Subject: Transport stand for our turbofan engines

We lease turbofan engines and need a stand that holds one engine in store and on the lorry. We would take 40 a year. An engine weighs 3,380 kg, and at rest no single attachment carries more than a third of that.

It is held at four points. The front faces are 2,216 mm apart, each with four 5/16-24 holes on 42 x 128 mm round a 25 mm pilot bore. The rear points are 2,041 mm further aft, at the same height and 894 mm apart between their faces, each with four 3/8-24 holes on 100 x 293 mm, raked 15 degrees. Between engines the length varies by up to 15 mm either way and the width by 2.5 mm. The rear case is thin and must not be bent, and road vibration harms the bearings.

Standing, we want a factor of 1.5 on yield. On the road nothing may yield at 0.8 g braking or 0.5 g sideways (EN 12195-1), with the stand lashed by chains. It lives outdoors, from -30 to 60 °C.

Our forklift has 200 x 80 mm tines at 1,800 mm centres and comes from either side. Our casters pin in at the corners, between faces 117 mm apart, on 24 mm pins. At the back, each side takes our engine cover's tie rod: a 45 mm wide eye on a 12 mm pin.

Empty, the stand may weigh 1,800 kg. Three must store on top of each other in a bay of 3.8 x 2.7 m, under 3.4 m of headroom. Two people must get one ready for that without a hoist, pushing or lifting no more than 250 N each, and no loose parts may go astray.

We are aiming at €30,000 a stand. You build welded ground equipment; we know that your mill takes nothing over two metres, and we won't pay for tooling beyond simple jigs.

**Design reasoning**

## What the engine and the road ask

The engine weighs 33.2 kN, so one attachment carries up to 11.1 kN at rest. Braking adds 0.8 x 33.2 / 2 = 13.3 kN forward on each rear attachment, which take it all. Sideways, one side takes 0.5 x 33.2 / 2 = 8.3 kN at each of its two attachments.

The front faces are 2,216 mm apart, so the front supports must stand outside them. That makes a wide stand, and a tall one to store.

## Three in a 3.4 m store

| Question | Chosen | Alternative | Why it loses |
|---|---|---|---|
| Uprights | Hinged legs and a hinged rear frame | Fixed | Leg tops are at 1,393 mm; three stands make 4.2 m |
| Isolation | Rubber pads loaded in shear | Same pads laid flat | About 17 times stiffer |
| Help in folding | Torsion springs | Gas struts | They lose about 17% of their force from 20 to -30 °C |
| Base rails | Short tubes round the fork tubes | One notched rail | 2,469 mm long; the mill stops at two metres |
| Frame material | Steel box tube | Aluminium | Dearer, for mass that the 1,800 kg limit doesn't require |

The legs fold inboard through 135 degrees and the rear frame aft through 90. Four posts on the base then carry the next stand. They are 690 + 287 + 12 = 989 mm high, so three stands with the top posts raised reach 3 x 989 + 89 = 3,056 mm. The posts' upper halves fold down.

## A cradle that hangs on rubber

The engine sits on a cradle, and the cradle on a base. Only eight bonded rubber mounts join them, two at each of four stations. Each has 174 x 224 mm of rubber, 32 mm thick. The engine's share is 33.2 / 8 = 4.15 kN, or 0.11 MPa in shear. At a shear modulus of 0.8 MPa that is a sag of about 4 mm, before the cradle's own weight. Leaning the mounts by 10 degrees adds a little compression.

Chains go only to the base, since a chain on the cradle would bypass the rubber. There are twelve 44 kN rings: eight at the shock stations and four inside the corners.

The fork tubes are 350 x 150 x 6 mm, so their openings are 338 x 138 mm. Their centres are 1,835 mm apart, which the tines at 1,800 mm enter with room to spare.

## Legs that stand outside the fan case

Each front leg is a 120 x 120 x 12 mm tube, cranked outward to pass the engine. It turns on one 25 mm pin and is locked by another 152 mm further out. The engine's load line falls between them, so its weight presses on both.

The sideways push governs: (8.3 kN x 740 mm + 11.1 kN x 103 mm) / 152 mm = 48 kN on the lock pin, or 49 MPa in double shear.

Each leg stands on an outrigger of 150 x 100 x 10 mm tube. The cradle rails use the same tube, because they take the leg's twist.

## Four attachments, each free in a different way

**Front.** An adapter plate bolts to the engine, and its shaft runs in a slide on two bars. The slide moves 22 mm each way, for the 15 mm that engines vary. The load hangs 89 mm inboard of the slide's middle, so the inner bar carries 11.1 / 2 + 11.1 x 89 / 44 = 28 kN. Over the 95 mm between the middles of its seats, and spread along a 30 mm bush, that gives about 370 MPa in a 24.85 mm bar. Hence 42CrMo4, with a yield of about 750 MPa.

**Rear.** A spherical bearing lets the engine plate tilt 9 degrees, so a skewed saddle doesn't bend the case. Its shaft lies in a tapered block, which drops into a saddle under a hinged, pinned cap. Weight and braking together are 17.3 kN; at the thread root on the right, 59 mm from the bearing, that gives about 230 MPa.

**Width.** The left shafts have fixed shoulders. The right ones have threaded clamp collars that set 3.2 mm either way, at 2.1 mm a turn. A shoulder inboard of each collar keeps it from being screwed off its thread.

Unfolded, the stand is 2,534 mm wide, or 2,537 mm with the widest engine, and a lorry with its load may have 2,550 mm. So the front shafts end 12 mm outside their slides, and the pins that hold the front mounts in the legs lie fore and aft. Shafts 30 mm longer would make it 2,594 mm, and crosswise pins 2,584 mm. A curtain-sider has only about 2,480 mm inside, so we must ask whether you have open platforms.

## Folding by hand

The rear frame is too heavy for two people. Two springs of 14 mm wire, at 146 N m/rad each, give 2 x 146 x 1.66 rad = 484 N m when it is folded. At the handles, 592 mm from the pivot, that is 820 N that nobody has to lift.

The four engine attachments go into a foam-lined box on the cradle. Removable pins are on lanyards.

## Forty a year, without special tooling

The price and the volume rule out castings and press tools. Nearly everything is stock tube, bar or plate, and machining is kept mostly for the engine attachments, pins and shafts.

| Pieces | Material | Process | What it asks of the shape |
|---|---|---|---|
| Rails, beams, legs, posts, braces | S355 box tube, painted | Saw, drill, MIG weld | Stock sections, plain mitres |
| Caps, webs, gussets, brackets | S355 plate, painted | Laser | Few thicknesses |
| Corner plates, yokes, heavy lugs | S355 plate, painted | Plasma, then drill | Pin holes drilled in a jig, or in line after welding |
| Saddles, blocks, slides, supports | S355, zinc plated | Mill and bore | Rounded inside corners in the saddles |
| Shafts, pivot pins, slide bars | 42CrMo4, zinc plated or chromed | Turn; bars also ground | Play taken off the shaft |
| Front adapters | S355 plate, 42CrMo4 shaft | Weld hot, temper, then machine | Stock on the engine face |
| Box and lid | DC01 sheet, painted | Laser, fold, weld | One bend radius |
| Springs | Spring steel | Coil | Long legs to bear on the tubes |

Bought parts include the rubber mounts, rings, grating, post hinges, bushes, spherical bearings, collars, latches, lock pins and fasteners.

## Order of assembly

1. Weld the base with its hinged posts, the cradle, legs, frame and braces; paint them.
2. Bolt on the rubber mounts, then the four cradle mounts.
3. Lower the cradle on its spigots and pin it; bolt on the box.
4. Set in the springs, then the rear frame and its pivots.
5. Fit the braces and legs.
6. Bolt on the saddles; build the engine attachments on the bench and fit them; close the caps.
7. Bolt on a position tracker at the front right corner, and proof-load the stand.

## Check against the brief

| Target | Verdict |
|---|---|
| 1.5 on yield, standing | To be tested by proof load; the slide bars come to 750 / 370 = 2.0 |
| No yielding on the road | Missed at the shock stations' rings, whose brackets stay elastic only to an estimated 17 kN of 44; the rest is to be tested, and the cradle rail comes to an estimated 230 to 270 MPa of 355 |
| Engine's faces | Met: 2,216 and 894 mm apart, and 2,435 - 394 = 2,041 mm from front to rear; holes on 42 x 128 and 100 x 293 mm |
| Length +/-15 mm, width +/-2.5 mm | Length met: 22 mm; width not shown: 3.2 mm leaves 0.7 mm for the weldments' tolerance, which must be worked out, and the collars' threads lengthened to suit |
| Rear case not bent | To be tested; the plate tilts freely, but the load still hangs 38 mm outside the engine's face; that is 17.3 kN x 38 mm = 0.66 kN m in braking, and the case's limit must be asked of you |
| Vibration | To be tested on the road |
| Forklift, casters, tie rod | Met: 338 x 138 mm openings for 200 x 80 mm tines; 117 mm between corner plates; 49 mm fork for a 45 mm eye |
| -30 to 60 °C, outdoors | To be tested for the rubber; nearly all the steel is painted or plated, and hollows are open, drained or closed |
| 1,800 kg empty | Met: 1,607 kg |
| Bay 3.8 x 2.7 m, 3.4 m high | Met: 3,441 x 2,366 mm folded, 3,056 mm for three |
| 250 N a person | To be tested; an estimated 130 N at the frame's handles, and about half of a 39 kg leg's weight at its top |
| No loose parts | Met by the box and lanyards; the box also takes the 16 nuts that keep the engine screws in an empty stand |
| €30,000 | Not costed, which must be done before release; stock tube, cut plate and bought mounts serve it |

Weak spots, all still open:

- The attachments aren't rated for a 3 g shock; the rubber has to take the peaks. What shock your engines may meet is still to be asked, and the attachments worked out for it.
- A shock bracket stays elastic to an estimated 17 kN a ring. At a ring's full 44 kN, pulled outboard, it yields locally, and the chain can go slack. Its tie bar and gussets, and the rail's top wall under them, must be made strong enough to stay elastic at 44 kN; their thickness is still to be worked out, and adds mass.
- The stacking posts' hinges don't hold an unlashed stack under braking, so each stand must be lashed by its own rings.
- The front shafts can float 12 mm inboard, so the collars must be set before each journey. The rear ones run in unbushed blocks, greased by hand at intervals yet to be fixed.
- The folded springs work at an estimated 900 MPa; a wire grade that holds this for months in store has to be chosen.

The model that follows still has the weaker ring brackets. They hold up its release, because they matter as soon as an engine goes on the lorry.

design.py (build123d, millimetres) builds the pieces and their assembly, and ends with product, the parts list, where each made piece names the folder of its shop programs. Part 1 of 3:

FILE: design.py
"""Aircraft engine transportation stand.

x runs aft from the face of the forward fork tube, and +y is the right-hand side.
Places are given for that side; sides() adds the left-hand copies.
"""
from functools import cache, wraps
from itertools import pairwise
from math import acos, asin, atan2, ceil, cos, degrees, hypot, radians, sin, tan

from build123d import *


FORK, RAIL, BRIDGE, BEAM = (350, 150, 6), (100, 200, 8), (100, 50, 8), (100, 150, 8)
CROSS, LEG, POST = (100, 100, 8), (120, 120, 12), (75, 75, 6)
FRAME_BEAM, FRAME_FOOT = (75, 100, 6), (80, 130, 6)
CRADLE_BEAM = (*BEAM[:2], 10, 16)  # rails and outriggers: their walls take the twist of a leg that is pushed sideways
PLATE, THIN, WASHER, DRAIN, PRESS, SNUG = 12, 6, 2.5, 8, 0.07, 0.02  # PRESS, SNUG: interference of bushes, and of a bearing race

ENGINE_WEIGHT = 33200  # newtons; at rest, one mount takes a third of it at most

# Base
BASE_W, FORK_X, RAIL_Y, RAIL_X = 2236, (175, 2010), 1042, (100, 2569)
RAIL_IN, RAIL_OUT, RAIL_TOP = RAIL_Y - RAIL[0] / 2, RAIL_Y + RAIL[0] / 2, RAIL[1]
TAIL_X, TAIL_Z, END_X = 2517, 100, 2600  # the tail beam; the aft corners mirror the forward ones about END_X / 2
CORNER_Y, CORNER_T, CORNER_RING, RELIEF = (1059, 922), 20, (65, 294), 8  # the relief in an inside corner
CASTER_HOLES, AFT_WEB_X, WEB_TOP = [(-33, 365, 25), (36, 350, 25), (-33, 214, 25)], 2507, 340
TOW_Y, TOW_Z = 789, 76
GRATING_X, GRATING_Z, BAR_PITCH, BARS, ROD_PITCH, ROD_COUNT = (753, 1466), 5, 30.5, 24, 102, 19

# Shock stations: the mounts lean outward
STATION_X, STATION_W, SHOCK_Y, SHOCK_Z, LEAN = (679, 1960), 366, 1007, 320, 10
SHOCK, SHOCK_PLATE, SHOCK_X = (178, 64, 228), 16, 92
OUTER_BOLTS = [(0, 70), (-50, -50), (50, -50), (0, -70)]  # the lower three clear the tie bar
INNER_BOLTS = [(x, z) for x in (-58, 58) for z in (-92, 92)]
GUSSET_X, HANGER_X, TIE_Z, TIE_H, RING_X, RING_Z = 177, 88, 346, 100, 128, 388
RING_DROP, RING_OUT, RING_R = 72, 30, 38

# Stacking posts
POST_X, POST_JOINT, POST_UPPER, TIP_PIN_Z, HINGE_OUT = (990, 2215), 690, 287, 38, 10
LOCK_X, LOCK_PITCH, LOCK_W, LOCK_END = -50, 24, 20, 12
TIP_D, TIP_HOLE, STACK_SOCKET, STACK_HOLE = 40, 22, 44, 23  # the pin goes in wherever the tip lands in its socket
POST_FOLD, HINGE_X = 180 + 2 * degrees(atan2(HINGE_OUT, POST_UPPER)), POST[1] / 2 + HINGE_OUT
STOWED_TIP = (Pos(HINGE_X, 0, 0) * Rot(0, POST_FOLD, 0) * Pos(-HINGE_X, 0, POST_UPPER + PLATE + TIP_PIN_Z)).position

# Cradle
CRADLE_Y, CRADLE_Z, CRADLE_X, CROSS_X = 851, 533, (561, 2254), (1565, 2295)
CRADLE_IN, CRADLE_OUT = CRADLE_Y - BEAM[0] / 2, CRADLE_Y + BEAM[0] / 2
CRADLE_MID, CRADLE_TOP, CROSS_Z = CRADLE_Z + BEAM[1] / 2, CRADLE_Z + BEAM[1], CRADLE_Z + CROSS[1] / 2
SPIGOT_PIN_Z, END_BLOCK, DIAGONAL_X, DIAGONAL_ANGLE, STAY_ANGLE = 50, 90, 892, 40, 30
OUTRIGGER_X, OUTRIGGER_Y, LIFT_LUG_X = (281, 605), 1081, 843
STAY_Y = OUTRIGGER_Y + BEAM[0] / 2 * (1 - 1 / cos(radians(STAY_ANGLE)))

# Forward legs
LEG_X, LEG_Y, LEG_TOP, SOCKET_H, SOCKET_W, SOCKET_PIN_Z, SOCKET_PLUG = 394, 1197, 1393, 89, 100, -32, (92, 12)
PIVOT_Y, LOCK_SPAN, FOOT_H, YOKE_T, CRANK, CRANK_Y = 1005, 152, 50, 40, 25, 1100
PIVOT_Z, FOOT_TOP, LEG_GRIP = CRADLE_TOP + FOOT_H / 2, CRADLE_TOP + FOOT_H, LEG[0] + 2 * YOKE_T + 2
KNEE_Z = FOOT_TOP + (LEG_Y - CRANK_Y) / tan(radians(CRANK))
LEG_FOLD, STOW_R, STOP_R, STOP_X, STOP_TAB = 135, 53, 78, 38, (25, 70, 110)
TAB_R = (FOOT_H + STOP_TAB[1]) / 2
STOP_HOLES = [(STOP_TAB[2] / 2 + x, STOP_R - TAB_R) for x in (-STOP_X, STOP_X)]
FOOT_OUTLINE = [(-25, -10.5), (-10.5, -25), (LOCK_SPAN + 19, -25), (LOCK_SPAN + 25, -19), (LOCK_SPAN + 25, 19),
                (LOCK_SPAN + 19, 25), (-10.5, 25), (-25, 10.5)]

# Aft frame
FRAME_X, FRAME_Y, FRAME_Z, FRAME_TOP, FRAME_TAIL, FRAME_LOCK, FRAME_FOLD = 2435, 635, 608, 1364, 63, 59, 90
FRAME_IN, FRAME_OUT, FRAME_BACK = FRAME_Y - CROSS[0] / 2, FRAME_Y + CROSS[0] / 2, FRAME_X + CROSS[1] / 2
SPACER_T, TOP_PLATE, TOP_PLATE_Y = 3, (235, 160, 25), 616
FRAME_GRIP = CROSS[0] + 2 * (PLATE + SPACER_T + 1)
TIE_X, TIE_BEAM_Z, RELIEF_Y, UNDERPASS, KNEE_Y, KNEE_ANGLE = FRAME_BACK - FRAME_BEAM[0] / 2, 738, 80, 320, 198, 36
FOOT_Z, FOOT_L, CLEVIS_X, CLEVIS_HOLE, HANDLE_Z = 722, 158, (2530, 2591), (146, 40), 1200
WIRE, COIL_R, COIL_PITCH, COILS, COIL_Y, SPRING_LEGS, PRELOAD = 14, 45, 14.5, 9, 478, (140, 120), 12  # the preload also takes up the coil's play on its arbor
SPRING_ANGLES = (63.2, 27.5)  # slopes at which the legs bear under the cross member and the frame's beam
SPRING_TURNS = COILS + (SPRING_ANGLES[0] - SPRING_ANGLES[1]) / 360
BRACKET_Y, ARBOR_D, ARBOR_SHOULDER = 390, 65, (2 * COIL_R, 15)
PIVOT_GRIP = FRAME_Y + FRAME_GRIP / 2 - BRACKET_Y  # the pivot pin also carries the spring's arbor

# Braces
BRACE_X, BRACE_Z, BRACE_END, EAR, EAR_GAP, EYE_T, STOW_Y, BRACE_LIFT = 1060, 736, (2340, 640, 1120), 55, 27, 25, 830, 5
BRACE_RUN = hypot(BRACE_END[0] - BRACE_X, CRADLE_Y - BRACE_END[1])
BRACE_L = hypot(BRACE_RUN, BRACE_END[2] - BRACE_Z)
BRACE_YAW = degrees(asin((CRADLE_Y - BRACE_END[1]) / BRACE_RUN))
BRACE_PITCH = degrees(acos(BRACE_RUN / BRACE_L))
EYE_SWING, BRACE_SWING, SWIVEL_D, SWIVEL_HEAD = [-188, 96], [-141, 17], 45, (68, 8)
STOW_YAW = degrees(asin((CRADLE_Y - STOW_Y) / BRACE_L))

# Forward mounts, from the top of the leg
SUPPORT, SLIDE, SLIDE_Z, BAR_Y, BAR_Z, SHAFT_Z = (114, 90, 65), (50, 90, 80), 21, 22, 40, 77
SUPPORT_FLOOR, CHEEK, SUPPORT_CHAMFER, SLIDE_WEB, SLIDE_STEP, SLIDE_CHAMFER, SLIDE_SLOPE = 15, 19, 11, 32, 58, 12, 7
SLIDE_TRAVEL, BAR_D, BAR_L, SHAFT_BUSH = (SUPPORT[0] - SLIDE_WEB) / 2 - CHEEK, 25, SUPPORT[0] - 0.1, 38.1
FORWARD_GAP, FORWARD_SHAFT, FORWARD_D, SHOULDER_D, SHAFT_STUB, ADAPTER_TURN = 32, 134, 31.75, 44, 20, 92
BUSH_BORE, BUSH_PLAY = FORWARD_D + 0.07, 0.15  # the play comes off shafts and bars, with room for plating and for the bushes to close
JOURNAL_D = BUSH_BORE - BUSH_PLAY
FORWARD_BOLTS = [(x, z) for x in (-21, 21) for z in (41, -87)]  # engine face: four 5/16-24 UNF
PILOT_Z, PILOT_SEAT, PILOT_PRESS, COLLAR_SET, FINE_PITCH, ENGINE_PITCH = -22, (18, 10), 0.05, 3.2, 25.4 / 12, 25.4 / 24
SET_BACK, COVE_R, COVE_DEPTH = 9, 2.5, 1.5  # the journals bear from so far in, clear of a collar's thread at any setting

# Aft mounts, from the top plate
SADDLE_Y, SADDLE, SADDLE_BASE, SPINDLE_Z, CAP_X, CAP_Z = 573, (156, 40, 100), 20, 82, 64, 106
SADDLE_BOLTS = [(x, y) for x in (-102, 102) for y in (-22, 22)]
BLOCK_W, BLOCK_TOP, RIB_W, RIB_H, GROOVE_W, SEAT_PLAY, CAP_GAP, CAP_OPEN = 64, 38.5, 16, 9, 16.5, 0.1, 41, 187
BLOCK_X, CAP_PLAY, LEAD_IN = 38, 0.5, 2.5  # rib and groove each have the lead-in, so the block finds its seat from 5 aside
CAP_SHUT = -degrees(atan2(CAP_PLAY, CAP_X + BLOCK_X))
AFT_GAP, AFT_D, ENGINE_PLATE_T, ROLL_PIN_Z, BEARING_Z, SEAT_FLANGE, SEAT_BOLT_R = 50, 38.1, 20, 160, -6, 6, 28
AFT_BOLTS = [(x, z) for x in (-50, 50) for z in (-153, 153)]  # engine face: four 3/8-24 UNF
BOSS_ANGLE, BOSS_D, BOSS_L, BOSS_ROOT, BOSS_SEAT, LOOP_Z, CAP_GRIP = 15, 30, 25, 14, 6, 171, CAP_GAP + 2 * PLATE
RACE, RACE_LIP, SEAT_D, LANYARD_X = (35, 12), 31, 42, 22  # RACE: outside and width of a GE20
COLLARS = {FORWARD_D: (52.4, 12.7), AFT_D: (60.3, 14.3)}  # two-piece threaded collars by their thread: outside, width

# Box and tracker
BOX, BOX_AT, BOX_T, BOX_BOLTS = (556, 450, 258), (1933, 472), 2, [(x, y) for x in (-200, 200) for y in (-150, 150)]
LID_H, BOX_HANDLE_Z, BOX_DRAINS = 66, 130, [(x, 1.25 * y) for x, y in BOX_BOLTS]
LATCH_Z, LATCH_AT, LATCH_OUT, LATCH_T, LATCH_REACH, LATCH_HEEL = 140, (-220, -170), 10, 3, 70, 10
LATCH_OPEN = degrees(asin((LATCH_OUT - LATCH_T) / LATCH_HEEL))
# Pockets (x, y, length, width, depth) for an aft mount's plate on edge, for its spindle, and for a forward mount face down
INSERT, POCKET_R, POCKETS = (BOX[0] - 10, BOX[1] - 14, 100), 10, [(0, 165, 450, 86, 60), (44, 35, 80, 230, 27), (190, -6, 80, 208, 60)]
POCKETS += [(x, 1.1 * y, 30, 66, INSERT[2]) for x, y in BOX_BOLTS[1::2]]  # wells over the screws and drains
TRACKER_AT, TRACKER_LEAN, CHANNEL, CHANNEL_T = (140, 991, 562), 31, (150, 48, 225), 3
TRACKER_BOLTS = [(x, z) for x in (-45, 45) for z in (150, 190)]
ARM_BOLTS, BACK_BEND, BUMPER_Z = [(55, 60), (55, 112)], 268, 40
BUMPER_BOLTS = [(x, z) for x in (-50, 50) for z in (-14, 14)]

# T-handle ball lock pins, each on a wire lanyard: size, and the stack that each passes through. Their holes are larger by ROOM.
PINS = {"Post lock pin": (10, 2 * LOCK_PITCH + LOCK_W), "Post tip pin": (20, RAIL[0]), "Cradle pin": (25, BEAM[0]),
        "Leg lock pin": (25, LEG_GRIP), "Leg stow pin": (12, LEG_GRIP), "Mount pin": (20, SOCKET_W),
        "Frame lock pin": (10, FRAME_GRIP), "Brace pin": (25, EAR_GAP + 2 * PLATE), "Cap pin": (12, CAP_GRIP),
        "Ball lock pin": (12, CLEVIS_X[1] - CLEVIS_X[0] + PLATE)}
PIN_TIPS, ROOM, PIN_PLAY, COTTER_GAP = {10: 10, 12: 11, 20: 17, 25: 22}, 0.5, 0.4, 0.5
CAP_HOLES = [(-CAP_X, 12), (CAP_X, 12 + ROOM)]

# Centre lines of bent rods and sheets: corners (x, z) and bends (x, z, radius)
TOW_LOOP = [(0, -30), (52, 0, 30), (0, 30)]
PLATE_LOOP = [(35, 0), (0, 49, 35), (-35, 0)]
FRAME_HANDLE = [(0, -64), (32, -39, 25), (32, 39, 25), (0, 64)]
BOX_BODY = [(1 - BOX[1] / 2, BOX[2]), (4 - BOX[1] / 2, 4, 3), (BOX[1] / 2 - 4, 4, 3), (BOX[1] / 2 - 1, BOX[2])]
TRACKER_CHANNEL = [(-73.5, CHANNEL[1]), (-67.5, 7.5, 6), (67.5, 7.5, 6), (73.5, CHANNEL[1])]
TRACKER_BACK = [(0, -BACK_BEND), (-6, 0, 6),
                (-6 + 6 * cos(radians(TRACKER_LEAN)) - 70 * sin(radians(TRACKER_LEAN)),
                 6 * sin(radians(TRACKER_LEAN)) + 70 * cos(radians(TRACKER_LEAN)))]

# Turns that lay a piece's z axis outboard, inboard, aft, forward or down
OUT, IN, AFT, FWD, DOWN = Rot(-90, 0, 0), Rot(90, 0, 0), Rot(0, 90, 0), Rot(0, -90, 0), Rot(180, 0, 0)
QUARTER, HALF, FLAT, UPRIGHT = Rot(0, 0, 90), Rot(0, 0, 180), OUT, FWD
ABOVE, BELOW = (Align.CENTER, Align.CENTER, Align.MIN), (Align.CENTER, Align.CENTER, Align.MAX)

PAINTED = {"material": "structural steel S355", "finish": "light grey paint"}
PAINTED_SHEET = {"material": "steel DC01", "finish": "light grey paint"}
PLATED = {"material": "structural steel S355", "finish": "zinc steel"}
ALLOY = {"material": "alloy steel 42CrMo4", "finish": "zinc steel"}  # bought quenched and tempered
STAINLESS = {"material": "stainless steel 420", "finish": "stainless steel"}
PIECES, COPIES = {}, {}


def listed(name, part, **entry):
    """Enters a piece in the parts list."""
    PIECES[name], part.label = entry, name
    return part


def piece(stuff, **entry):
    """Lists what make_<piece> builds under the name <Piece>."""
    def lister(make):
        folder = make.__name__.removeprefix("make_")
        source = entry if "bought" in entry else {"folder": folder, **entry}
        return cache(wraps(make)(lambda: listed(folder.replace("_", " ").capitalize(), make(), **stuff, **source)))
    return lister


def thread(d, pitch, start, end, male=False):
    return {"male": male, "d": d, "pitch": pitch, "from": start, "to": end}


# ---- Plain forms. Each is symmetric about its own XZ plane, so one piece serves both sides.

def belt(stops, closed=False):
    """Lines and arcs drawn anticlockwise round corners (x, y) and circles (x, y, r); r < 0 turns the other way."""
    stops = [(Vector(s[:2]), sum(s[2:])) for s in stops]
    runs = []
    for (a, ra), (b, rb) in pairwise(stops + stops[:closed]):
        out = (b - a).normalized().rotate(Axis.Z, -degrees(acos((ra - rb) / (b - a).length)))
        runs.append((a + out * ra, b + out * rb))
    with BuildLine() as line:
        for run in runs:
            Line(*run)
        for (a, b), (c, _) in pairwise(runs + runs[:closed]):
            if (c - b).length > 1e-6:
                TangentArc(b, c, tangent=b - a)
    return line.wire()


def oblong(w, h, r=0, x=0, z=0):
    return [(x + i * (w / 2 - r), z + k * (h / 2 - r), r) for i, k in ((-1, -1), (1, -1), (1, 1), (-1, 1))]


def plate(thick, outline, holes=()):
    with BuildPart() as part:
        with BuildSketch(Plane.XZ):
            make_face(belt(outline, closed=True).edges())
            for x, z, d in holes:
                with Locations((x, z)):
                    Circle(d / 2, mode=Mode.SUBTRACT)
        extrude(amount=thick / 2, both=True)
    return part.part


def sawn(section, length, start=0, end=0):
    """Box tube (width, depth, wall) or flat bar (width, depth) along X, with its ends mitred by start and end."""
    w, h, *wall = section
    with BuildPart() as part:
        with BuildSketch(Plane.YZ.offset(-h)):
            if wall:
                t, r = (*wall, 2 * wall[0])[:2]
                RectangleRounded(w, h, r)
                RectangleRounded(w - 2 * t, h - 2 * t, r - t, mode=Mode.SUBTRACT)
            else:
                Rectangle(w, h)
        extrude(amount=length + 2 * h)
        split(bisect_by=Plane((0, 0, 0), z_dir=(1, 0, -tan(radians(start)))))
        split(bisect_by=Plane((length, 0, 0), z_dir=(-1, 0, tan(radians(end)))))
    return part.part


def on_side(section):
    return (section[1], section[0], *section[2:])


def angle_bar(w, h, wall, length):
    return plate(length, [(0, 0), (w, 0), (w, wall), (wall, wall), (wall, h), (0, h)])


def turned(*profile):
    """A profile of (diameter, z), revolved."""
    with BuildPart() as part:
        with BuildSketch(Plane.XZ):
            with BuildLine():
                Polyline([(d / 2, z) for d, z in profile], close=True)
            make_face()
        revolve(axis=Axis.Z)
    return part.part


def ring(bore, outside, length):
    return turned((bore, 0), (outside, 0), (outside, length), (bore, length))


def rod(d, path):
    with BuildPart() as part:
        with BuildSketch(Plane(path @ 0, z_dir=path % 0)):
            Circle(d / 2)
        sweep(path=path, is_frenet=True)
    return part.part


def bent_rod(d, stops):
    return rod(d, Plane.XZ * belt(stops))


def bent_sheet(thick, width, stops):
    path = Plane.XZ * belt(stops)
    with BuildPart() as part:
        with BuildSketch(Plane(path @ 0, x_dir=(0, 1, 0), z_dir=path % 0)):
            Rectangle(width, thick)
        sweep(path=path)
    return part.part


def drilled(blank, *holes):
    """Holes as (place, diameter, depth); each runs along its place's z axis, right through if it has no depth."""
    with BuildPart() as part:
        add(blank)
        for place, d, *depth in holes:
            with Locations(place):
                Hole(d / 2, *depth)
    return part.part


def tapped(place, d, pitch, depth):
    return (place, d, depth), (place, d - pitch, depth + 3 * pitch)


# ---- Base
# A notched rail is too long for the mill: each is built up of tubes between and over the fork tubes

@piece(PAINTED)
def make_fork_tube():
    return sawn(FORK, BASE_W)


def stacking_socket(x):
    """Takes the tip of the post of the stand below, and its pin."""
    return (Pos(x, 0, -RAIL[1] / 2), STACK_SOCKET, 12), (Pos(x, 0, TIP_PIN_Z - RAIL[1] / 2) * OUT, STACK_HOLE)


@piece(PAINTED)
def make_side_rail():
    return drilled(sawn(RAIL, FORK_X[1] - FORK_X[0] - FORK[0]), *stacking_socket(POST_X[0] - FORK_X[0] - FORK[0] / 2))


@piece(PAINTED)
def make_aft_rail():
    start = FORK_X[1] + FORK[0] / 2
    return drilled(sawn(RAIL, RAIL_X[1] - start), *stacking_socket(POST_X[1] - start))


@piece(PAINTED)
def make_forward_bridge():
    return sawn(BRIDGE, FORK[0] - RAIL_X[0])


@piece(PAINTED)
def make_aft_bridge():
    return sawn(BRIDGE, FORK[0])


@piece(PAINTED)
def make_tail_beam():
    return sawn(BEAM, 2 * RAIL_IN)


@piece(PAINTED)
def make_rail_cap():
    return plate(PLATE, oblong(*RAIL[:2], 6))


def corner_plate(foot, *more_holes):
    """Takes a caster's pins; the notch clears its axle."""
    head = [(58, 382), (*CASTER_HOLES[0][:2], 37), (-70, 204), (-13, 25)]
    return plate(CORNER_T, foot + head, [*CASTER_HOLES, *more_holes, (-83, 302, 76)])


@piece(PAINTED)
def make_forward_outer_plate():
    step = RAIL_X[0] - PLATE
    return corner_plate([(0, 25), (0, FORK[1]), (step, FORK[1]), (step, RAIL_TOP), (229, RAIL_TOP), (229, 214)], (step, RAIL_TOP, RELIEF))


@piece(PAINTED)
def make_forward_inner_plate():
    return corner_plate([(0, 25), (0, FORK[1]), (229, FORK[1]), (229, 214)])


@piece(PAINTED)
def make_aft_outer_plate():
    step = END_X - RAIL_X[1] - PLATE
    return corner_plate([(step, 25), (step, RAIL_TOP), (229, RAIL_TOP), (229, 214)], (step, RAIL_TOP, RELIEF), (5, 303, 25))


@piece(PAINTED)
def make_aft_inner_plate():
    step, top = END_X - TAIL_X - BEAM[0] / 2, TAIL_Z + BEAM[1] / 2
    return corner_plate([(step, 25), (step, top), (step + BEAM[0], top), (step + BEAM[0], 308)], (5, 303, 25))


@piece(PAINTED)
def make_forward_web():
    inner, outer = CORNER_Y[1] + CORNER_T / 2 - RAIL_Y, CORNER_Y[0] - CORNER_T / 2 - RAIL_Y
    return plate(PLATE, [(inner, FORK[1]), (RAIL[0] / 2, FORK[1]), (RAIL[0] / 2, RAIL_TOP), (outer, RAIL_TOP),
                         (outer, WEB_TOP), (inner, WEB_TOP)])


@piece(PAINTED)
def make_aft_web():
    return plate(PLATE, oblong(CORNER_Y[0] - CORNER_Y[1] - CORNER_T, WEB_TOP - RAIL_TOP))


@piece(PAINTED)
def make_tow_pad():
    return plate(PLATE, oblong(90, 60))


@piece(PAINTED)
def make_tow_loop():
    return bent_rod(20, TOW_LOOP)


@piece(PAINTED)
def make_towbar_rest():
    return angle_bar(100, 200, PLATE, 75)


@piece(PAINTED, bought="welded bar grating panel, 25 x 5 bars")
def make_grating():
    with BuildPart() as part:
        with GridLocations(BAR_PITCH, 0, BARS, 1):
            Box(5, 2 * RAIL_IN, 25, align=ABOVE)
        with Locations((0, 0, 25)), GridLocations(0, ROD_PITCH, 1, ROD_COUNT):
            Box(BAR_PITCH * (BARS - 1), 6, 6, align=BELOW)
    return part.part

@piece(PAINTED, bought="welded bar grating panel, 25 x 5 bars, with two cut-outs")
def make_notched_grating():
    # Two bars are cut back to the last rod, where the pins of the stand below come through the rails
    with BuildPart() as part:
        add(make_grating())
        with Locations(*[(POST_X[0] - GRATING_X[0], s * RAIL_IN, 0) for s in (-1, 1)]):
            Box(2 * BAR_PITCH, 2 * RAIL_IN - ROD_PITCH * (ROD_COUNT - 1) - 6, 25, align=ABOVE, mode=Mode.SUBTRACT)
    return part.part

@piece(PAINTED, bought="weld-on tie-down ring 44 kN")
def make_ring_base():
    eye = Pos(RING_OUT, 0, RING_R - RING_DROP - 0.2) * OUT
    with BuildPart() as part:
        with Locations((10, 0, 0)):
            Box(20, 100, 70, align=BELOW)
        with Locations(eye):
            Cylinder(14, 20)
            Cylinder(8, 20, mode=Mode.SUBTRACT)
    return part.part


@piece(ALLOY, bought="weld-on tie-down ring 44 kN")
def make_tie_ring():
    with BuildPart() as part:
        Torus(RING_R, 6.5)
    return part.part


# ---- Shock stations

def leaning(out, z):
    """(y, z), from the station's centre, on the leaning plane that lies so far outboard of it."""
    return (out / cos(radians(LEAN)) + (z - SHOCK_Z) * tan(radians(LEAN)), z - SHOCK_Z)


def shock_bolts(pattern):
    return [(x + centre, z) for centre in (-SHOCK_X, SHOCK_X) for x, z in pattern]


@piece(PAINTED)
def make_shock_bracket():
    return plate(PLATE, oblong(STATION_W, 234, z=-5), [(x, z, 13.5) for x, z in shock_bolts(OUTER_BOLTS)])


@piece(PAINTED)
def make_bracket_gusset():
    edge = RAIL_OUT - PLATE - SHOCK_Y
    return plate(PLATE, [leaning(PLATE, RAIL_TOP), (edge, RAIL_TOP - SHOCK_Z), (edge, TIE_Z + TIE_H / 2 - SHOCK_Z),
                         leaning(PLATE, 422)])


@piece(PAINTED)
def make_tie_bar():
    return plate(PLATE, oblong(STATION_W, TIE_H))


@piece(PLATED, bought="rubber sandwich shock mount 178 x 228 x 64",
       threads=[thread(12, 1.75, [x, -SHOCK_PLATE / 2, z], [x, SHOCK_PLATE / 2, z]) for x, z in OUTER_BOLTS + INNER_BOLTS])
def make_shock_plate():
    return plate(SHOCK_PLATE, oblong(SHOCK[0], SHOCK[2], 6), [(x, z, 12) for x, z in OUTER_BOLTS + INNER_BOLTS])


@piece({"material": "rubber NR", "finish": "black rubber"}, bought="rubber sandwich shock mount 178 x 228 x 64")
def make_shock_rubber():
    return plate(SHOCK[1] - 2 * SHOCK_PLATE, oblong(SHOCK[0] - 4, SHOCK[2] - 4, 15))


@piece(PAINTED)
def make_hanger_plate():
    w = STATION_W / 2
    return plate(PLATE, [(-w, -124), (w, -124), (w, 116), (110, 198), (-110, 198), (-w, 116)],
                 [(x, z, 13.5) for x, z in shock_bolts(INNER_BOLTS)])


@piece(PAINTED)
def make_hanger_gusset():
    out, top = -SHOCK[1] - PLATE, CRADLE_Z - PLATE
    return plate(PLATE, [(835 - SHOCK_Y, 212 - SHOCK_Z), leaning(out, 212), leaning(out, top),
                         (CRADLE_Y - 75 - SHOCK_Y, top - SHOCK_Z)])


@piece(PAINTED)
def make_hanger_top():
    edge = SHOCK_Y + leaning(-SHOCK[1] - PLATE, CRADLE_Z - PLATE)[0] - CRADLE_Y
    return plate(PLATE, oblong(2 * HANGER_X + PLATE, edge + 75, z=(edge - 75) / 2), [(0, 0, 30.5)])


@piece(PAINTED)
def make_cradle_spigot():  # its stub is bevelled for a groove weld from below
    blank = turned((0, -11), (14, -11), (30, -3), (30, 0), (48, 0), (48, 75), (34, 92), (0, 92))
    return drilled(blank, (Pos(0, 0, SPIGOT_PIN_Z) * AFT, 27))


# ---- Stacking posts

def vented_post(length):
    return drilled(sawn(POST, length), (Pos(length - 60, 0, POST[1] / 2), 6, 10))


@piece(PAINTED)
def make_lower_post():
    drain = (Pos(DRAIN, 0, -POST[1] / 2) * DOWN, DRAIN, 10)
    return drilled(vented_post(POST_JOINT - RAIL_TOP), drain)


@piece(PAINTED)
def make_upper_post():
    drain = (Pos(POST_UPPER - DRAIN, 0, -POST[1] / 2) * DOWN, DRAIN, 10)  # lowest when the post is folded
    return drilled(vented_post(POST_UPPER), drain)


@piece(PAINTED)
def make_post_cap():
    return plate(PLATE, oblong(69, 69, 8), [(0, 0, 25.5)])


@piece(PAINTED)
def make_post_tip():  # welded from below, before the cap goes on the post
    blank = turned((0, -11), (13, -11), (25, -5), (25, 0), (TIP_D, 0), (TIP_D, 64), (26, 89), (0, 89))
    return drilled(blank, (Pos(0, 0, TIP_PIN_Z) * AFT, TIP_HOLE))


@piece(PAINTED)
def make_stow_tab():
    return plate(THIN, oblong(100, 64, 4, x=50), [(STOWED_TIP.X, 0, TIP_HOLE)])


def lock_block(width):
    return drilled(sawn((width, 25), 40), (Pos(LOCK_END, 0, 0) * OUT, 10 + ROOM))


@piece(PAINTED)
def make_lower_lock_block():
    return lock_block(LOCK_W)


@piece(PAINTED)
def make_upper_lock_block():
    return lock_block(25)


def hinge_leaf(up, knuckles, width):
    with BuildPart() as part:
        with Locations((2 - HINGE_OUT, 0, up * 27)):
            Box(4, 50, 40)
        with Locations(*[(0, y, 0) for y in knuckles]):
            Cylinder(8, width, rotation=(90, 0, 0))
            with Locations((-HINGE_OUT / 2, 0, up * 4)):
                Box(HINGE_OUT, width, 8)
        Cylinder(4.1 if up > 0 else 4, 50, rotation=(90, 0, 0), mode=Mode.SUBTRACT if up > 0 else Mode.ADD)
    return part.part


@piece(PAINTED, bought="weld-on butt hinge 50 x 94")
def make_fixed_leaf():
    return hinge_leaf(-1, (-18, 18), 14)


@piece(PAINTED, bought="weld-on butt hinge 50 x 94")
def make_moving_leaf():
    return hinge_leaf(1, (0,), 21.5)


# ---- Cradle

@piece(PAINTED)
def make_cradle_rail():
    spigots, low = [x - CRADLE_X[0] for x in STATION_X], -BEAM[1] / 2
    return drilled(sawn(CRADLE_BEAM, CRADLE_X[1] - CRADLE_X[0]), *[(Pos(x, 0, low), 50, 12) for x in spigots],
                   *[(Pos(x, 0, low + SPIGOT_PIN_Z) * OUT, 25 + ROOM) for x in spigots],
                   (Pos(BRACE_X - CRADLE_X[0], 0, 0), SWIVEL_D))


@piece(PAINTED)
def make_rail_end():
    return sawn((BEAM[1], END_BLOCK), 70, 0, -33.5)


@piece(PAINTED)
def make_beam_cap():
    return plate(THIN, oblong(BEAM[0] - 4, BEAM[1] - 4, 12))


def arm_bolts():
    """(y, z) of the tracker's two screws, from the middle of the outrigger's end."""
    return [((TRACKER * Pos(0, *bolt)).position.Y - OUTRIGGER_Y, (TRACKER * Pos(0, *bolt)).position.Z - CRADLE_MID)
            for bolt in ARM_BOLTS]


@piece(PAINTED)
def make_tracker_cap():
    return plate(THIN, oblong(BEAM[0] - 4, BEAM[1] - 4, 12), [(y, z, 6) for y, z in arm_bolts()])


@piece(PAINTED)
def make_cross_member():
    return sawn(CROSS, 2 * CRADLE_IN)


@piece(PAINTED)
def make_diagonal():
    length = (CROSS_X[0] - CROSS[0] / 2 - DIAGONAL_X) / cos(radians(DIAGONAL_ANGLE))
    return sawn(CROSS, length, DIAGONAL_ANGLE - 90, DIAGONAL_ANGLE)


@piece(PAINTED)
def make_outrigger_arm():
    return sawn(on_side(CRADLE_BEAM), OUTRIGGER_Y - CRADLE_OUT, 0, 45)


@piece(PAINTED)
def make_outrigger_beam():
    return sawn(on_side(CRADLE_BEAM), OUTRIGGER_X[1] - OUTRIGGER_X[0], 0, -45)


@piece(PAINTED)
def make_outrigger_stay():
    return sawn(on_side(CRADLE_BEAM), (STAY_Y - CRADLE_OUT) / sin(radians(STAY_ANGLE)), STAY_ANGLE, STAY_ANGLE - 90)


@piece(PAINTED)
def make_yoke():
    near, r = OUTRIGGER_Y - BEAM[0] / 2 - PIVOT_Y - 1, FOOT_H / 2
    far = near + BEAM[0] + 2  # room for the tube's tolerance
    return plate(YOKE_T, [(0, 0, r), (near - 32, -124), (near, -124), (near, -r), (far, -r), (far, -124),
                          (far + 25, -124), (LOCK_SPAN, 0, r)], [(0, 0, 25), (LOCK_SPAN, 0, 25 + ROOM), (0, -STOW_R, 12 + ROOM)])


@piece(PAINTED)
def make_lifting_lug():
    return plate(EYE_T, [(-32, 0), (32, 0), (0, 58, 32)], [(0, 58, 20)])


@piece(PAINTED)
def make_stow_lug():
    eye = (BRACE_X + BRACE_L * cos(radians(STOW_YAW)) - CRADLE_X[1] - END_BLOCK, BRACE_Z - CRADLE_Z)
    return plate(20, [(0, 0), (14, 0), (*eye, 38), (0, 100)], [(*eye, 28)])


@piece(PAINTED)
def make_pivot_cheek():
    face, low, top = CROSS_X[1] + CROSS[0] / 2 - FRAME_X, CRADLE_Z - FRAME_Z, CRADLE_Z + CROSS[1] - FRAME_Z
    return plate(PLATE, [(face, low), (75, low), (21, 10, 54), (-143, 64), (-176, top), (face, top)],
                 [(0, 0, 20), (FRAME_LOCK, 0, 10 + ROOM)])


@piece(PAINTED)
def make_stop_bar():
    return sawn((25, 25), FRAME_GRIP - 2 * PLATE)


@piece(PAINTED)
def make_box_bearer():
    return plate(THIN, oblong(CROSS_X[1] - CROSS_X[0], 50, x=sum(CROSS_X) / 2 - BOX_AT[0]),
                 [(x, 0, 11) for x, _ in BOX_BOLTS[::2]])


# ---- Forward legs

@piece(PAINTED)
def make_leg_foot():
    return plate(LEG[0], FOOT_OUTLINE, [(0, 0, 25), (LOCK_SPAN, 0, 25 + ROOM)])


@piece(PAINTED, threads=[thread(12, 1.75, [x, -STOP_TAB[0] / 2, z], [x, STOP_TAB[0] / 2, z]) for x, z in STOP_HOLES])
def make_stop_tab():
    return drilled(sawn(STOP_TAB[:2], STOP_TAB[2]), (Pos(0, 0, STOW_R - TAB_R) * AFT, 12 + ROOM),
                   *[(Pos(x, 0, z) * OUT, 12) for x, z in STOP_HOLES])


@piece(PAINTED)
def make_lower_leg():
    drain = (Pos(LEG[1] / 2 * tan(radians(CRANK)) + DRAIN, 0, -LEG[1] / 2) * DOWN, DRAIN, 16)
    return drilled(sawn(LEG, (LEG_Y - CRANK_Y) / sin(radians(CRANK)), -CRANK, -CRANK / 2), drain)


@piece(PAINTED)
def make_upper_leg():
    length = LEG_TOP - SOCKET_H - KNEE_Z
    return drilled(sawn(LEG, length, CRANK / 2), (Pos(length - 45, 0, LEG[1] / 2), 16, 16))


@piece(PAINTED)
def make_socket_block():
    with BuildPart() as part:
        Box(SOCKET_W, SOCKET_W, SOCKET_H, align=BELOW)
        chamfer(part.edges().filter_by(Axis.Z), 8)
        with Locations((0, 0, -SOCKET_H)):  # it stands on the tube's rim; a round plug clears the bore's corners and seam
            Cylinder(SOCKET_PLUG[0] / 2, SOCKET_PLUG[1], align=BELOW)
        Hole(20, 72)
        Hole(DRAIN / 2)
        with Locations(Pos(0, 0, SOCKET_PIN_Z) * AFT):  # a crosswise pin would make the stand too wide for a lorry
            Hole((20 + ROOM) / 2)
    return part.part


def pivot_pin(hole, stack, head, washer, cotter_d=5):
    d, tip = hole - PIN_PLAY, -stack - 16
    blank = turned((0, tip), (d - 4, tip), (d, tip + 2), (d, 0), (head, 0), (head, 5), (head - 2, 6), (0, 6))
    return drilled(blank, (Pos(0, 0, -stack - washer - COTTER_GAP - cotter_d / 2) * AFT, cotter_d))


@piece(ALLOY)
def make_leg_pivot_pin():
    return pivot_pin(25, LEG_GRIP, 38, WASHERS[24][2])


# ---- Aft frame

@piece(PAINTED)
def make_frame_post():
    return drilled(sawn(CROSS, FRAME_TOP - TOP_PLATE[2] - FRAME_Z + FRAME_TAIL), (Pos(FRAME_TAIL, 0, 0) * OUT, 20),
                   (Pos(FRAME_TAIL + FRAME_LOCK, 0, 0) * OUT, 10 + ROOM))


@piece(PAINTED)
def make_pivot_spacer():
    # Two locate the left post between its cheeks; the right post floats, and takes up the weldments' tolerance
    return plate(SPACER_T, oblong(50, 50, 10), [(0, 0, 22)])


@piece(PAINTED)
def make_lock_barrel():
    return ring(10 + ROOM, 2 * FRAME_LOCK - CROSS[1], CROSS[0])


@piece(PAINTED)
def make_frame_beam():
    return sawn(FRAME_BEAM, FRAME_IN - RELIEF_Y, 45)


@piece(PAINTED)
def make_frame_underpass():
    return sawn(FRAME_BEAM, UNDERPASS, -45, 45)


@piece(PAINTED)
def make_mitre_cover():
    return plate(THIN, oblong(FRAME_BEAM[0] - 4, 134, 8))


@piece(PAINTED)
def make_knee_brace():
    return sawn(POST, (FRAME_IN - KNEE_Y) / cos(radians(KNEE_ANGLE)), KNEE_ANGLE - 90, KNEE_ANGLE)


@piece(PAINTED)
def make_top_plate():
    return plate(TOP_PLATE[2], oblong(*TOP_PLATE[:2], 5), [(x, y + SADDLE_Y - TOP_PLATE_Y, 13.5) for x, y in SADDLE_BOLTS])


@piece(PAINTED)
def make_top_gusset():
    return plate(PLATE, [(0, 0), (0, -90), (6, -90), (33, -6), (33, 0)])


@piece(PAINTED)
def make_frame_handle():
    return bent_rod(12, FRAME_HANDLE)


@piece(PAINTED)
def make_brace_lug():
    root = (FRAME_X - CROSS[1] / 2 - BRACE_END[0]) / cos(radians(BRACE_YAW))
    with BuildPart() as part:
        add(plate(EYE_T, [(root + 4, -50), (root + 4, 50), (0, 0, 38)], [(0, 0, 25 + ROOM)]))
        split(bisect_by=Plane((root, 0, 0), z_dir=(-1, -tan(radians(BRACE_YAW)), 0)))
    return part.part


@piece(PAINTED)
def make_frame_foot():
    return sawn(FRAME_FOOT, FOOT_L)


@piece(PAINTED)
def make_foot_cap():
    return plate(THIN, oblong(FRAME_FOOT[1] - 4, FRAME_FOOT[0] - 4, 10))


@piece(PAINTED)
def make_clevis_plate():
    return plate(PLATE, [(0, 14), (190, 30, 16), (115, 136), (0, 136)], [(*CLEVIS_HOLE, 12 + ROOM)])


@piece(ALLOY)
def make_frame_pivot_pin():
    return pivot_pin(20, PIVOT_GRIP, 30, WASHERS[20][2])


def spring_path():
    coil = Helix(COIL_PITCH, COIL_PITCH * SPRING_TURNS, COIL_R, center=(0, 0, -COIL_PITCH * SPRING_TURNS / 2))
    first, last = (Vector((coil % t).X, (coil % t).Y).normalized() * leg for t, leg in enumerate(SPRING_LEGS))
    return Wire([Line(coil @ 0 - first, coil @ 0), coil, Line(coil @ 1, coil @ 1 + last)])


@piece({"material": "spring steel", "finish": "light grey paint"})
def make_torsion_spring():
    return rod(WIRE, spring_path())


@piece(PAINTED)
def make_spring_arbor():
    # Its shoulder keeps the spring's leg clear of the lock pin's tip when the frame is folded
    (d, width), end = ARBOR_SHOULDER, PIVOT_GRIP - FRAME_GRIP - PLATE - 1
    return turned((20, 0), (ARBOR_D, 0), (ARBOR_D, end - width), (d, end - width), (d, end), (20, end))


@piece(PAINTED)
def make_spring_bracket():
    face, middle = CROSS_X[1] + CROSS[0] / 2 - FRAME_X, CROSS_Z - FRAME_Z
    return plate(PLATE, [(face, middle - 34), (0, 0, 35), (face, middle + 34)], [(0, 0, 20)])


# ---- Braces

@piece(PAINTED)
def make_brace_tube():
    lanyard = (Pos(50, 0, 0) * OUT, 6)
    return drilled(sawn(POST, BRACE_L - 2 * (EAR + PLATE)), (Pos(60, 0, -POST[1] / 2), 6, 10), lanyard)


@piece(PAINTED)
def make_brace_end():
    return plate(PLATE, oblong(85, 85, 5))


@piece(PAINTED)
def make_brace_ear():
    return plate(PLATE, [(EAR, -36), (EAR, 36), (0, 0, 36)], [(0, 0, 25 + ROOM)])


@piece(PLATED)
def make_brace_eye():
    low = CRADLE_TOP + SWIVEL_HEAD[1] - BRACE_Z
    return plate(EYE_T, [(-26, low), (26, low), (0, 0, 38)], [(0, 0, 25 + ROOM)])


@piece(PLATED, threads=[thread(16, 2, [0, 0, -154.5], [0, 0, -182], True)])
def make_brace_stud():
    # The shank bears in both walls of the rail, and is longer than the rail is deep, so the eye swivels
    d, low = SWIVEL_D - PIN_PLAY, -BEAM[1] - 0.5
    return turned((0, -182), (13, -182), (16, -180.5), (16, low - 4), (13, low - 4), (13, low), (d - 2, low), (d, low + 1),
                  (d, 0), (SWIVEL_HEAD[0], 0), SWIVEL_HEAD, (0, SWIVEL_HEAD[1]))


@piece(PLATED)
def make_plate_washer():
    return plate(THIN, oblong(60, 60, 8), [(0, 0, 16.5)])


# ---- Forward mounts

@piece(PLATED)
def make_support():
    """The slide bars bear in both cheeks; their screws only keep them in."""
    x, inner, top = SUPPORT[0] / 2, SUPPORT[0] / 2 - CHEEK, SUPPORT[2]
    half = [(x, 0), (x, top), (inner + SUPPORT_CHAMFER, top), (inner, top - SUPPORT_CHAMFER), (inner, SUPPORT_FLOOR)]
    blank = plate(SUPPORT[1], half + [(-x, z) for x, z in half[::-1]])
    return drilled(blank, (Pos(), 35), *[(Pos(0, y, BAR_Z) * AFT, BAR_D) for y in (-BAR_Y, BAR_Y)])


@piece(PLATED)
def make_support_spigot():  # its stub is bevelled for a groove weld 10 deep
    blank = turned((0, -68), (28, -68), (39.7, -50), (39.7, 0), (34.8, 0), (34.8, 4), (14.8, 14), (0, 14))
    return drilled(blank, (Pos(0, 0, SOCKET_PIN_Z) * AFT, 20 + ROOM))


@piece({**ALLOY, "finish": "chrome"})
def make_slide_bar():
    d, z = BAR_D - BUSH_PLAY, BAR_L / 2
    blank = turned((0, -z), (d - 1, -z), (d, 0.5 - z), (d, z - 0.5), (d - 1, z), (0, z))
    return drilled(blank, *tapped(Pos(0, 0, z), 16, 2, 22), *tapped(Pos(0, 0, -z), 16, 2, 22))


@piece(PLATED)
def make_slide():
    x, web, top = SLIDE[0] / 2, SLIDE_WEB / 2, SLIDE_Z + SLIDE[2]
    half = [(web, SLIDE_Z), (web, SLIDE_STEP), (x - SLIDE_SLOPE, SLIDE_STEP), (x, SLIDE_STEP + SLIDE_SLOPE),
            (x, top - SLIDE_CHAMFER), (x - SLIDE_CHAMFER, top)]
    blank = plate(SLIDE[1], half + [(-x, z) for x, z in half[::-1]], [(0, SHAFT_Z, SHAFT_BUSH)])
    return drilled(blank, *[(Pos(0, y, BAR_Z) * AFT, 30) for y in (-BAR_Y, BAR_Y)])


@piece({"material": "phosphor bronze", "finish": "bronze"}, bought="self-lubricating graphite-plugged bronze bush 25 x 30 x 30")
def make_bar_bush():
    return Pos(0, 0, -15) * ring(25, 30 + PRESS, 30)


@piece({"material": "phosphor bronze", "finish": "bronze"}, bought="self-lubricating graphite-plugged bronze bush 1-1/4 x 1-1/2 x 1-1/2 inch")
def make_shaft_bush():
    return Pos(0, 0, -SHAFT_BUSH) * ring(BUSH_BORE, SHAFT_BUSH + PRESS, SHAFT_BUSH)

@piece(PLATED)
def make_adapter_plate():
    second_engine = [(x, z, 6.5) for x in (-27, 27) for z in (26, -72)]
    blank = plate(PLATE, [(-38, -100), (38, -100), (38, 93), (28, 103), (-28, 103), (-38, 93)],
                  [(0, 0, SHAFT_STUB), *[(x, z, 8.5) for x, z in FORWARD_BOLTS], *second_engine])
    return drilled(blank, (Pos(0, -PLATE / 2, PILOT_Z) * IN, *PILOT_SEAT))


@piece(ALLOY)
def make_adapter_pilot():
    d, z = PILOT_SEAT[0] + PILOT_PRESS, 0.5 - PILOT_SEAT[1]
    return turned((0, z), (d - 1, z), (d, z + 1), (d, 0), (25, 0), (25, 17), (21, 19), (0, 19))


@piece(PLATED)
def make_adapter_lug():
    return plate(20, [(0, 28), (12, 38), (58, 38), (71, 51), (39, 71, 32), (0, 103)], [(39, 70, 25)])


def forward_shaft(shoulder, *neck):
    """Its stub goes through the adapter plate, and is welded on both sides. The weldment is then tempered, and machined."""
    stub, end = SHAFT_STUB - 0.1, FORWARD_SHAFT
    blank = turned((0, 1 - PLATE), (stub - 6, 1 - PLATE), (stub, 4 - PLATE), (stub, 0), (SHOULDER_D, 0), (SHOULDER_D, shoulder),
                   *neck, (JOURNAL_D, end - 2), (JOURNAL_D - 4, end), (0, end))
    return drilled(blank, *tapped(Pos(0, 0, end), 12, 1.75, 22))


@piece(ALLOY)
def make_fixed_shaft():
    return forward_shaft(FORWARD_GAP, (JOURNAL_D, FORWARD_GAP))


def collar_end(d, gap):
    """Where the collar's inner face lies at its closest setting."""
    return gap - COLLAR_SET - COLLARS[d][1]


def fine_thread(d, start, end, male=False):
    return thread(d, FINE_PITCH, [0, 0, start], [0, 0, end], male)


COVE_Z = collar_end(FORWARD_D, FORWARD_GAP) + COVE_R + 0.2


@piece(ALLOY, threads=[fine_thread(FORWARD_D, COVE_Z + COVE_R, FORWARD_GAP + COLLAR_SET, True)])  # 1-1/4-12 UNF
def make_adjustable_shaft():
    # The thread starts in a round groove, where the bending is low, and runs out short of the bush
    start, end = collar_end(FORWARD_D, FORWARD_GAP), FORWARD_GAP + COLLAR_SET
    with BuildPart() as part:
        add(forward_shaft(start, (FORWARD_D, start), (FORWARD_D, end), (JOURNAL_D, end + FINE_PITCH)))
        with Locations((0, 0, COVE_Z)):
            Torus(FORWARD_D / 2 - COVE_DEPTH + COVE_R, COVE_R, mode=Mode.SUBTRACT)
    return part.part


def collar_screw_seats(bore):
    return [Pos(s * (bore + COLLARS[bore][0]) / 4, 4, COLLARS[bore][1] / 2) * OUT for s in (1, -1)]


def collar_half(name, bore, size, cap=False):
    """The halves are laid on the thread from either side, and two screws through the cap draw them together."""
    seats, width = collar_screw_seats(bore), COLLARS[bore][1]
    with BuildPart() as part:
        add(ring(bore, *COLLARS[bore]))
        split(bisect_by=Plane((0, 0.75 if cap else -0.75, 0), z_dir=(0, 1 if cap else -1, 0)))
        with Locations(*seats):
            Cylinder(5.2, 30, align=ABOVE, mode=Mode.SUBTRACT)
            Hole(3.25 if cap else 3)
    taps = [] if cap else [thread(6, 1, *[(seat * Pos(0, 0, z)).position for z in (-5, -18)]) for seat in seats]
    return listed(name, part.part, bought=f"two-piece threaded clamp collar {size}, {'cap' if cap else 'tapped half'}", **PLATED,
                  threads=[fine_thread(bore, 0, width), *taps])


# ---- Aft mounts

def taper(inset=0, play=0):
    """The mount block's outline about its bore, which the saddle's seat repeats."""
    x, r = BLOCK_X - inset + play, 16 - inset
    return [(-x, BLOCK_TOP), (-14.5 - play, -21, r), (14.5 + play, -21, r), (x, BLOCK_TOP)]


def lips(part, width, outline):
    """The edges that follow an outline on both flanks of the rib or groove."""
    lines = [Pos(0, s * width / 2, 0) * (Plane.XZ * belt(outline)) for s in (-1, 1)]
    return part.edges().filter_by(lambda edge: min(line.distance_to(edge @ 0.5) for line in lines) < 0.01)


@piece(PLATED)
def make_saddle_base():
    return plate(SADDLE_BASE, oblong(TOP_PLATE[0], 75), [(x, y, 12) for x, y in SADDLE_BOLTS])


@piece(PLATED)
def make_saddle():
    w, thick, h = SADDLE
    with BuildPart() as part:
        add(plate(thick, oblong(w, h, z=SADDLE_BASE + h / 2 - SPINDLE_Z), [(x, CAP_Z - SPINDLE_Z, d) for x, d in CAP_HOLES]))
        add(plate(thick, taper(RIB_H, SEAT_PLAY)), mode=Mode.SUBTRACT)
        with Locations(*[(0, s * (thick + RIB_W) / 2, 0) for s in (-1, 1)]):
            add(plate(thick, taper(0, SEAT_PLAY)), mode=Mode.SUBTRACT)
        chamfer(lips(part, RIB_W, taper(RIB_H, SEAT_PLAY)), LEAD_IN)
    return part.part


@piece(PLATED)
def make_mount_block():
    with BuildPart() as part:
        add(plate(BLOCK_W, taper()))
        add(plate(GROOVE_W, taper()), mode=Mode.SUBTRACT)
        add(plate(GROOVE_W, taper(RIB_H + 1)))
        chamfer(lips(part, GROOVE_W, taper()), LEAD_IN)
        with Locations(Pos(0, -BLOCK_W / 2, 0) * IN):
            CounterBoreHole((AFT_D + 0.15) / 2, (AFT_D + 0.9) / 2, SET_BACK)
    return part.part


@piece(PLATED, threads=[thread(6, 1, [LANYARD_X, -PLATE / 2, 28], [LANYARD_X, PLATE / 2, 28])])
def make_cap_cheek():
    half = [(CAP_X - 14, 16), (CAP_X, 0, 14), (CAP_X + 2, 28, 12)]
    return plate(PLATE, half + [(-x, *rest) for x, *rest in half[::-1]], [(LANYARD_X, 28, 6), *[(x, 0, d) for x, d in CAP_HOLES]])


@piece(PLATED)
def make_cap_block():
    return sawn((90, 25), CAP_GAP)


@piece(ALLOY)
def make_cap_hinge_pin():
    return pivot_pin(12, CAP_GRIP, 18, WASHER, 4)


def spindle(*collar):
    """z runs outboard from the back of the engine plate."""
    nose, heel = BEARING_Z - 7.8, BEARING_Z + 8
    blank = turned((0, nose), (19, nose), (19.98, nose + 0.5), (19.98, heel), (24, heel), (24, 10), (34, 22), *collar,
                   (AFT_D, 171), (19, 181), (19, 220), (17, 221), (0, 221))
    return drilled(blank, (Pos(0, 0, ROLL_PIN_Z) * AFT, 10), *tapped(Pos(0, 0, nose), 10, 1.5, 16))


@piece(ALLOY)
def make_fixed_spindle():
    return spindle((34, 36), (SHOULDER_D, 36), (SHOULDER_D, AFT_GAP), (AFT_D, AFT_GAP))


@piece(ALLOY, threads=[fine_thread(AFT_D, collar_end(AFT_D, AFT_GAP) + 4, AFT_GAP + COLLAR_SET, True)])  # 1-1/2-12 UNF
def make_adjustable_spindle():
    # The shoulder keeps the collar on its thread, which starts off a relief and runs out in the block's counterbore
    start = collar_end(AFT_D, AFT_GAP)
    return spindle((34, start - 6), (SHOULDER_D, start - 6), (SHOULDER_D, start), (34, start), (34, start + 2), (AFT_D, start + 4))


@piece(ALLOY, bought="spring pin ISO 8752 10 x 90")
def make_roll_pin():
    return ring(6, 10 + PRESS, 90)


def bearing_ring(bore, outside, width, mode):
    with BuildPart() as part:
        add(Pos(0, 0, -width / 2) * ring(bore, outside, width))
        Sphere(14.5 if mode == Mode.INTERSECT else 14.53, mode=mode)
    return part.part


spherical_bearing = piece({"material": "bearing steel 100Cr6", "finish": "blackened steel"},
                          bought="spherical plain bearing GE20 UK-2RS, sealed and PTFE-lined")


@spherical_bearing
def make_bearing_ball():
    return bearing_ring(20, RACE[0], 16, Mode.INTERSECT)


@spherical_bearing
def make_bearing_race():
    return bearing_ring(20, *RACE, Mode.SUBTRACT)


@piece(ALLOY)
def make_retainer():
    return turned((10.5, 0), (24, 0), (24, 2.5), (23, 3), (10.5, 3))


SEAT_BOLTS = [(SEAT_BOLT_R * sin(radians(a)), SEAT_BOLT_R * cos(radians(a))) for a in (0, 120, 240)]


@piece(ALLOY)
def make_socket_seat():
    """The race is shut in between the seat's lip and the floor of the engine plate's recess."""
    bore, mouth, sleeve = RACE[0] - SNUG, 0.5 - RACE[1], SEAT_D - 0.1
    blank = turned((bore + 1, mouth), (sleeve - 1, mouth), (sleeve, mouth + 1), (sleeve, 0), (70, 0), (70, SEAT_FLANGE),
                   (RACE_LIP, SEAT_FLANGE), (RACE_LIP, 0), (bore, 0), (bore, mouth + 1))
    return drilled(blank, *[(Pos(z, x, 0), 6.6) for x, z in SEAT_BOLTS])


# From the back of the engine plate to each boss, whose z axis leans toward the engine's centre line
BOSS_PLACES = [Pos(x, -ENGINE_PLATE_T, z) * Rot(90 + BOSS_ANGLE * z / abs(z), 0, 0) for x, z in AFT_BOLTS]


@piece(PLATED)
def make_engine_plate():
    half = [(24, -150), (24, -178), (70, -178), (70, 173), (46, 216), (24, 216), (24, 136)]
    holes = [(0, 0, RACE_LIP), *[(x, z, 6) for x, z in SEAT_BOLTS], *[(x, z, 8) for x in (-25, 25) for z in (-65, 65)]]
    back = Pos(0, ENGINE_PLATE_T / 2, 0)
    return drilled(plate(ENGINE_PLATE_T, half + [(-x, z) for x, z in half[::-1]], holes), (back * OUT, SEAT_D, RACE[1] + 0.1),
                   *[(back * place, BOSS_D) for place in BOSS_PLACES])


@piece(PLATED)
def make_engine_boss():
    """Let into the plate and welded on both sides; its engine face and holes are machined afterwards."""
    d = BOSS_D - 0.1  # bright bar, h11
    return turned((18, -BOSS_ROOT), (d, -BOSS_ROOT), (d, BOSS_L), (10.5, BOSS_L), (10.5, BOSS_SEAT), (18, BOSS_SEAT))


@piece(PLATED)
def make_plate_loop():
    return bent_rod(20, PLATE_LOOP)


# ---- Storage box

@piece(PAINTED_SHEET)
def make_box_body():
    return drilled(bent_sheet(BOX_T, BOX[0] - 2 * BOX_T, BOX_BODY), *[(Pos(y, x, 0), 11) for x, y in BOX_BOLTS],
                   *[(Pos(y, x, 0), DRAIN) for x, y in BOX_DRAINS])


@piece(PAINTED_SHEET)
def make_box_end():
    return plate(BOX_T, oblong(BOX[1], BOX[2], 4))


LID = (BOX[0] + 4 * BOX_T, BOX[1] + 4 * BOX_T)


@piece(PAINTED_SHEET)
def make_box_lid():
    with BuildPart() as part:
        for turn, (span, width) in ((Pos(), LID), (QUARTER, LID[::-1])):
            x = span / 2
            add(turn * bent_sheet(BOX_T, width - 8, [(x - 1, BOX_T - LID_H), (x - 4, -2, 3), (4 - x, -2, 3), (1 - x, BOX_T - LID_H)]))
    return part.part


@piece(PAINTED, bought="weld-on chest handle 200")
def make_box_handle():
    return plate(PLATE, [(-100, 0), (-85, -60, 15), (85, -60, 15), (100, 0), (86, 0), (86, -61), (-86, -61), (-86, 0)])


@piece({"material": "foam", "finish": "dark grey foam"})
def make_box_insert():
    # Closed-cell foam, with a pocket for each of the four engine mounts
    with BuildPart() as part:
        Box(*INSERT, align=BELOW)
        for x, y, length, width, depth in POCKETS:
            with BuildSketch(), Locations((x, y), (-x, -y)):
                RectangleRounded(length, width, POCKET_R)
            extrude(amount=-depth, mode=Mode.SUBTRACT)
    return part.part
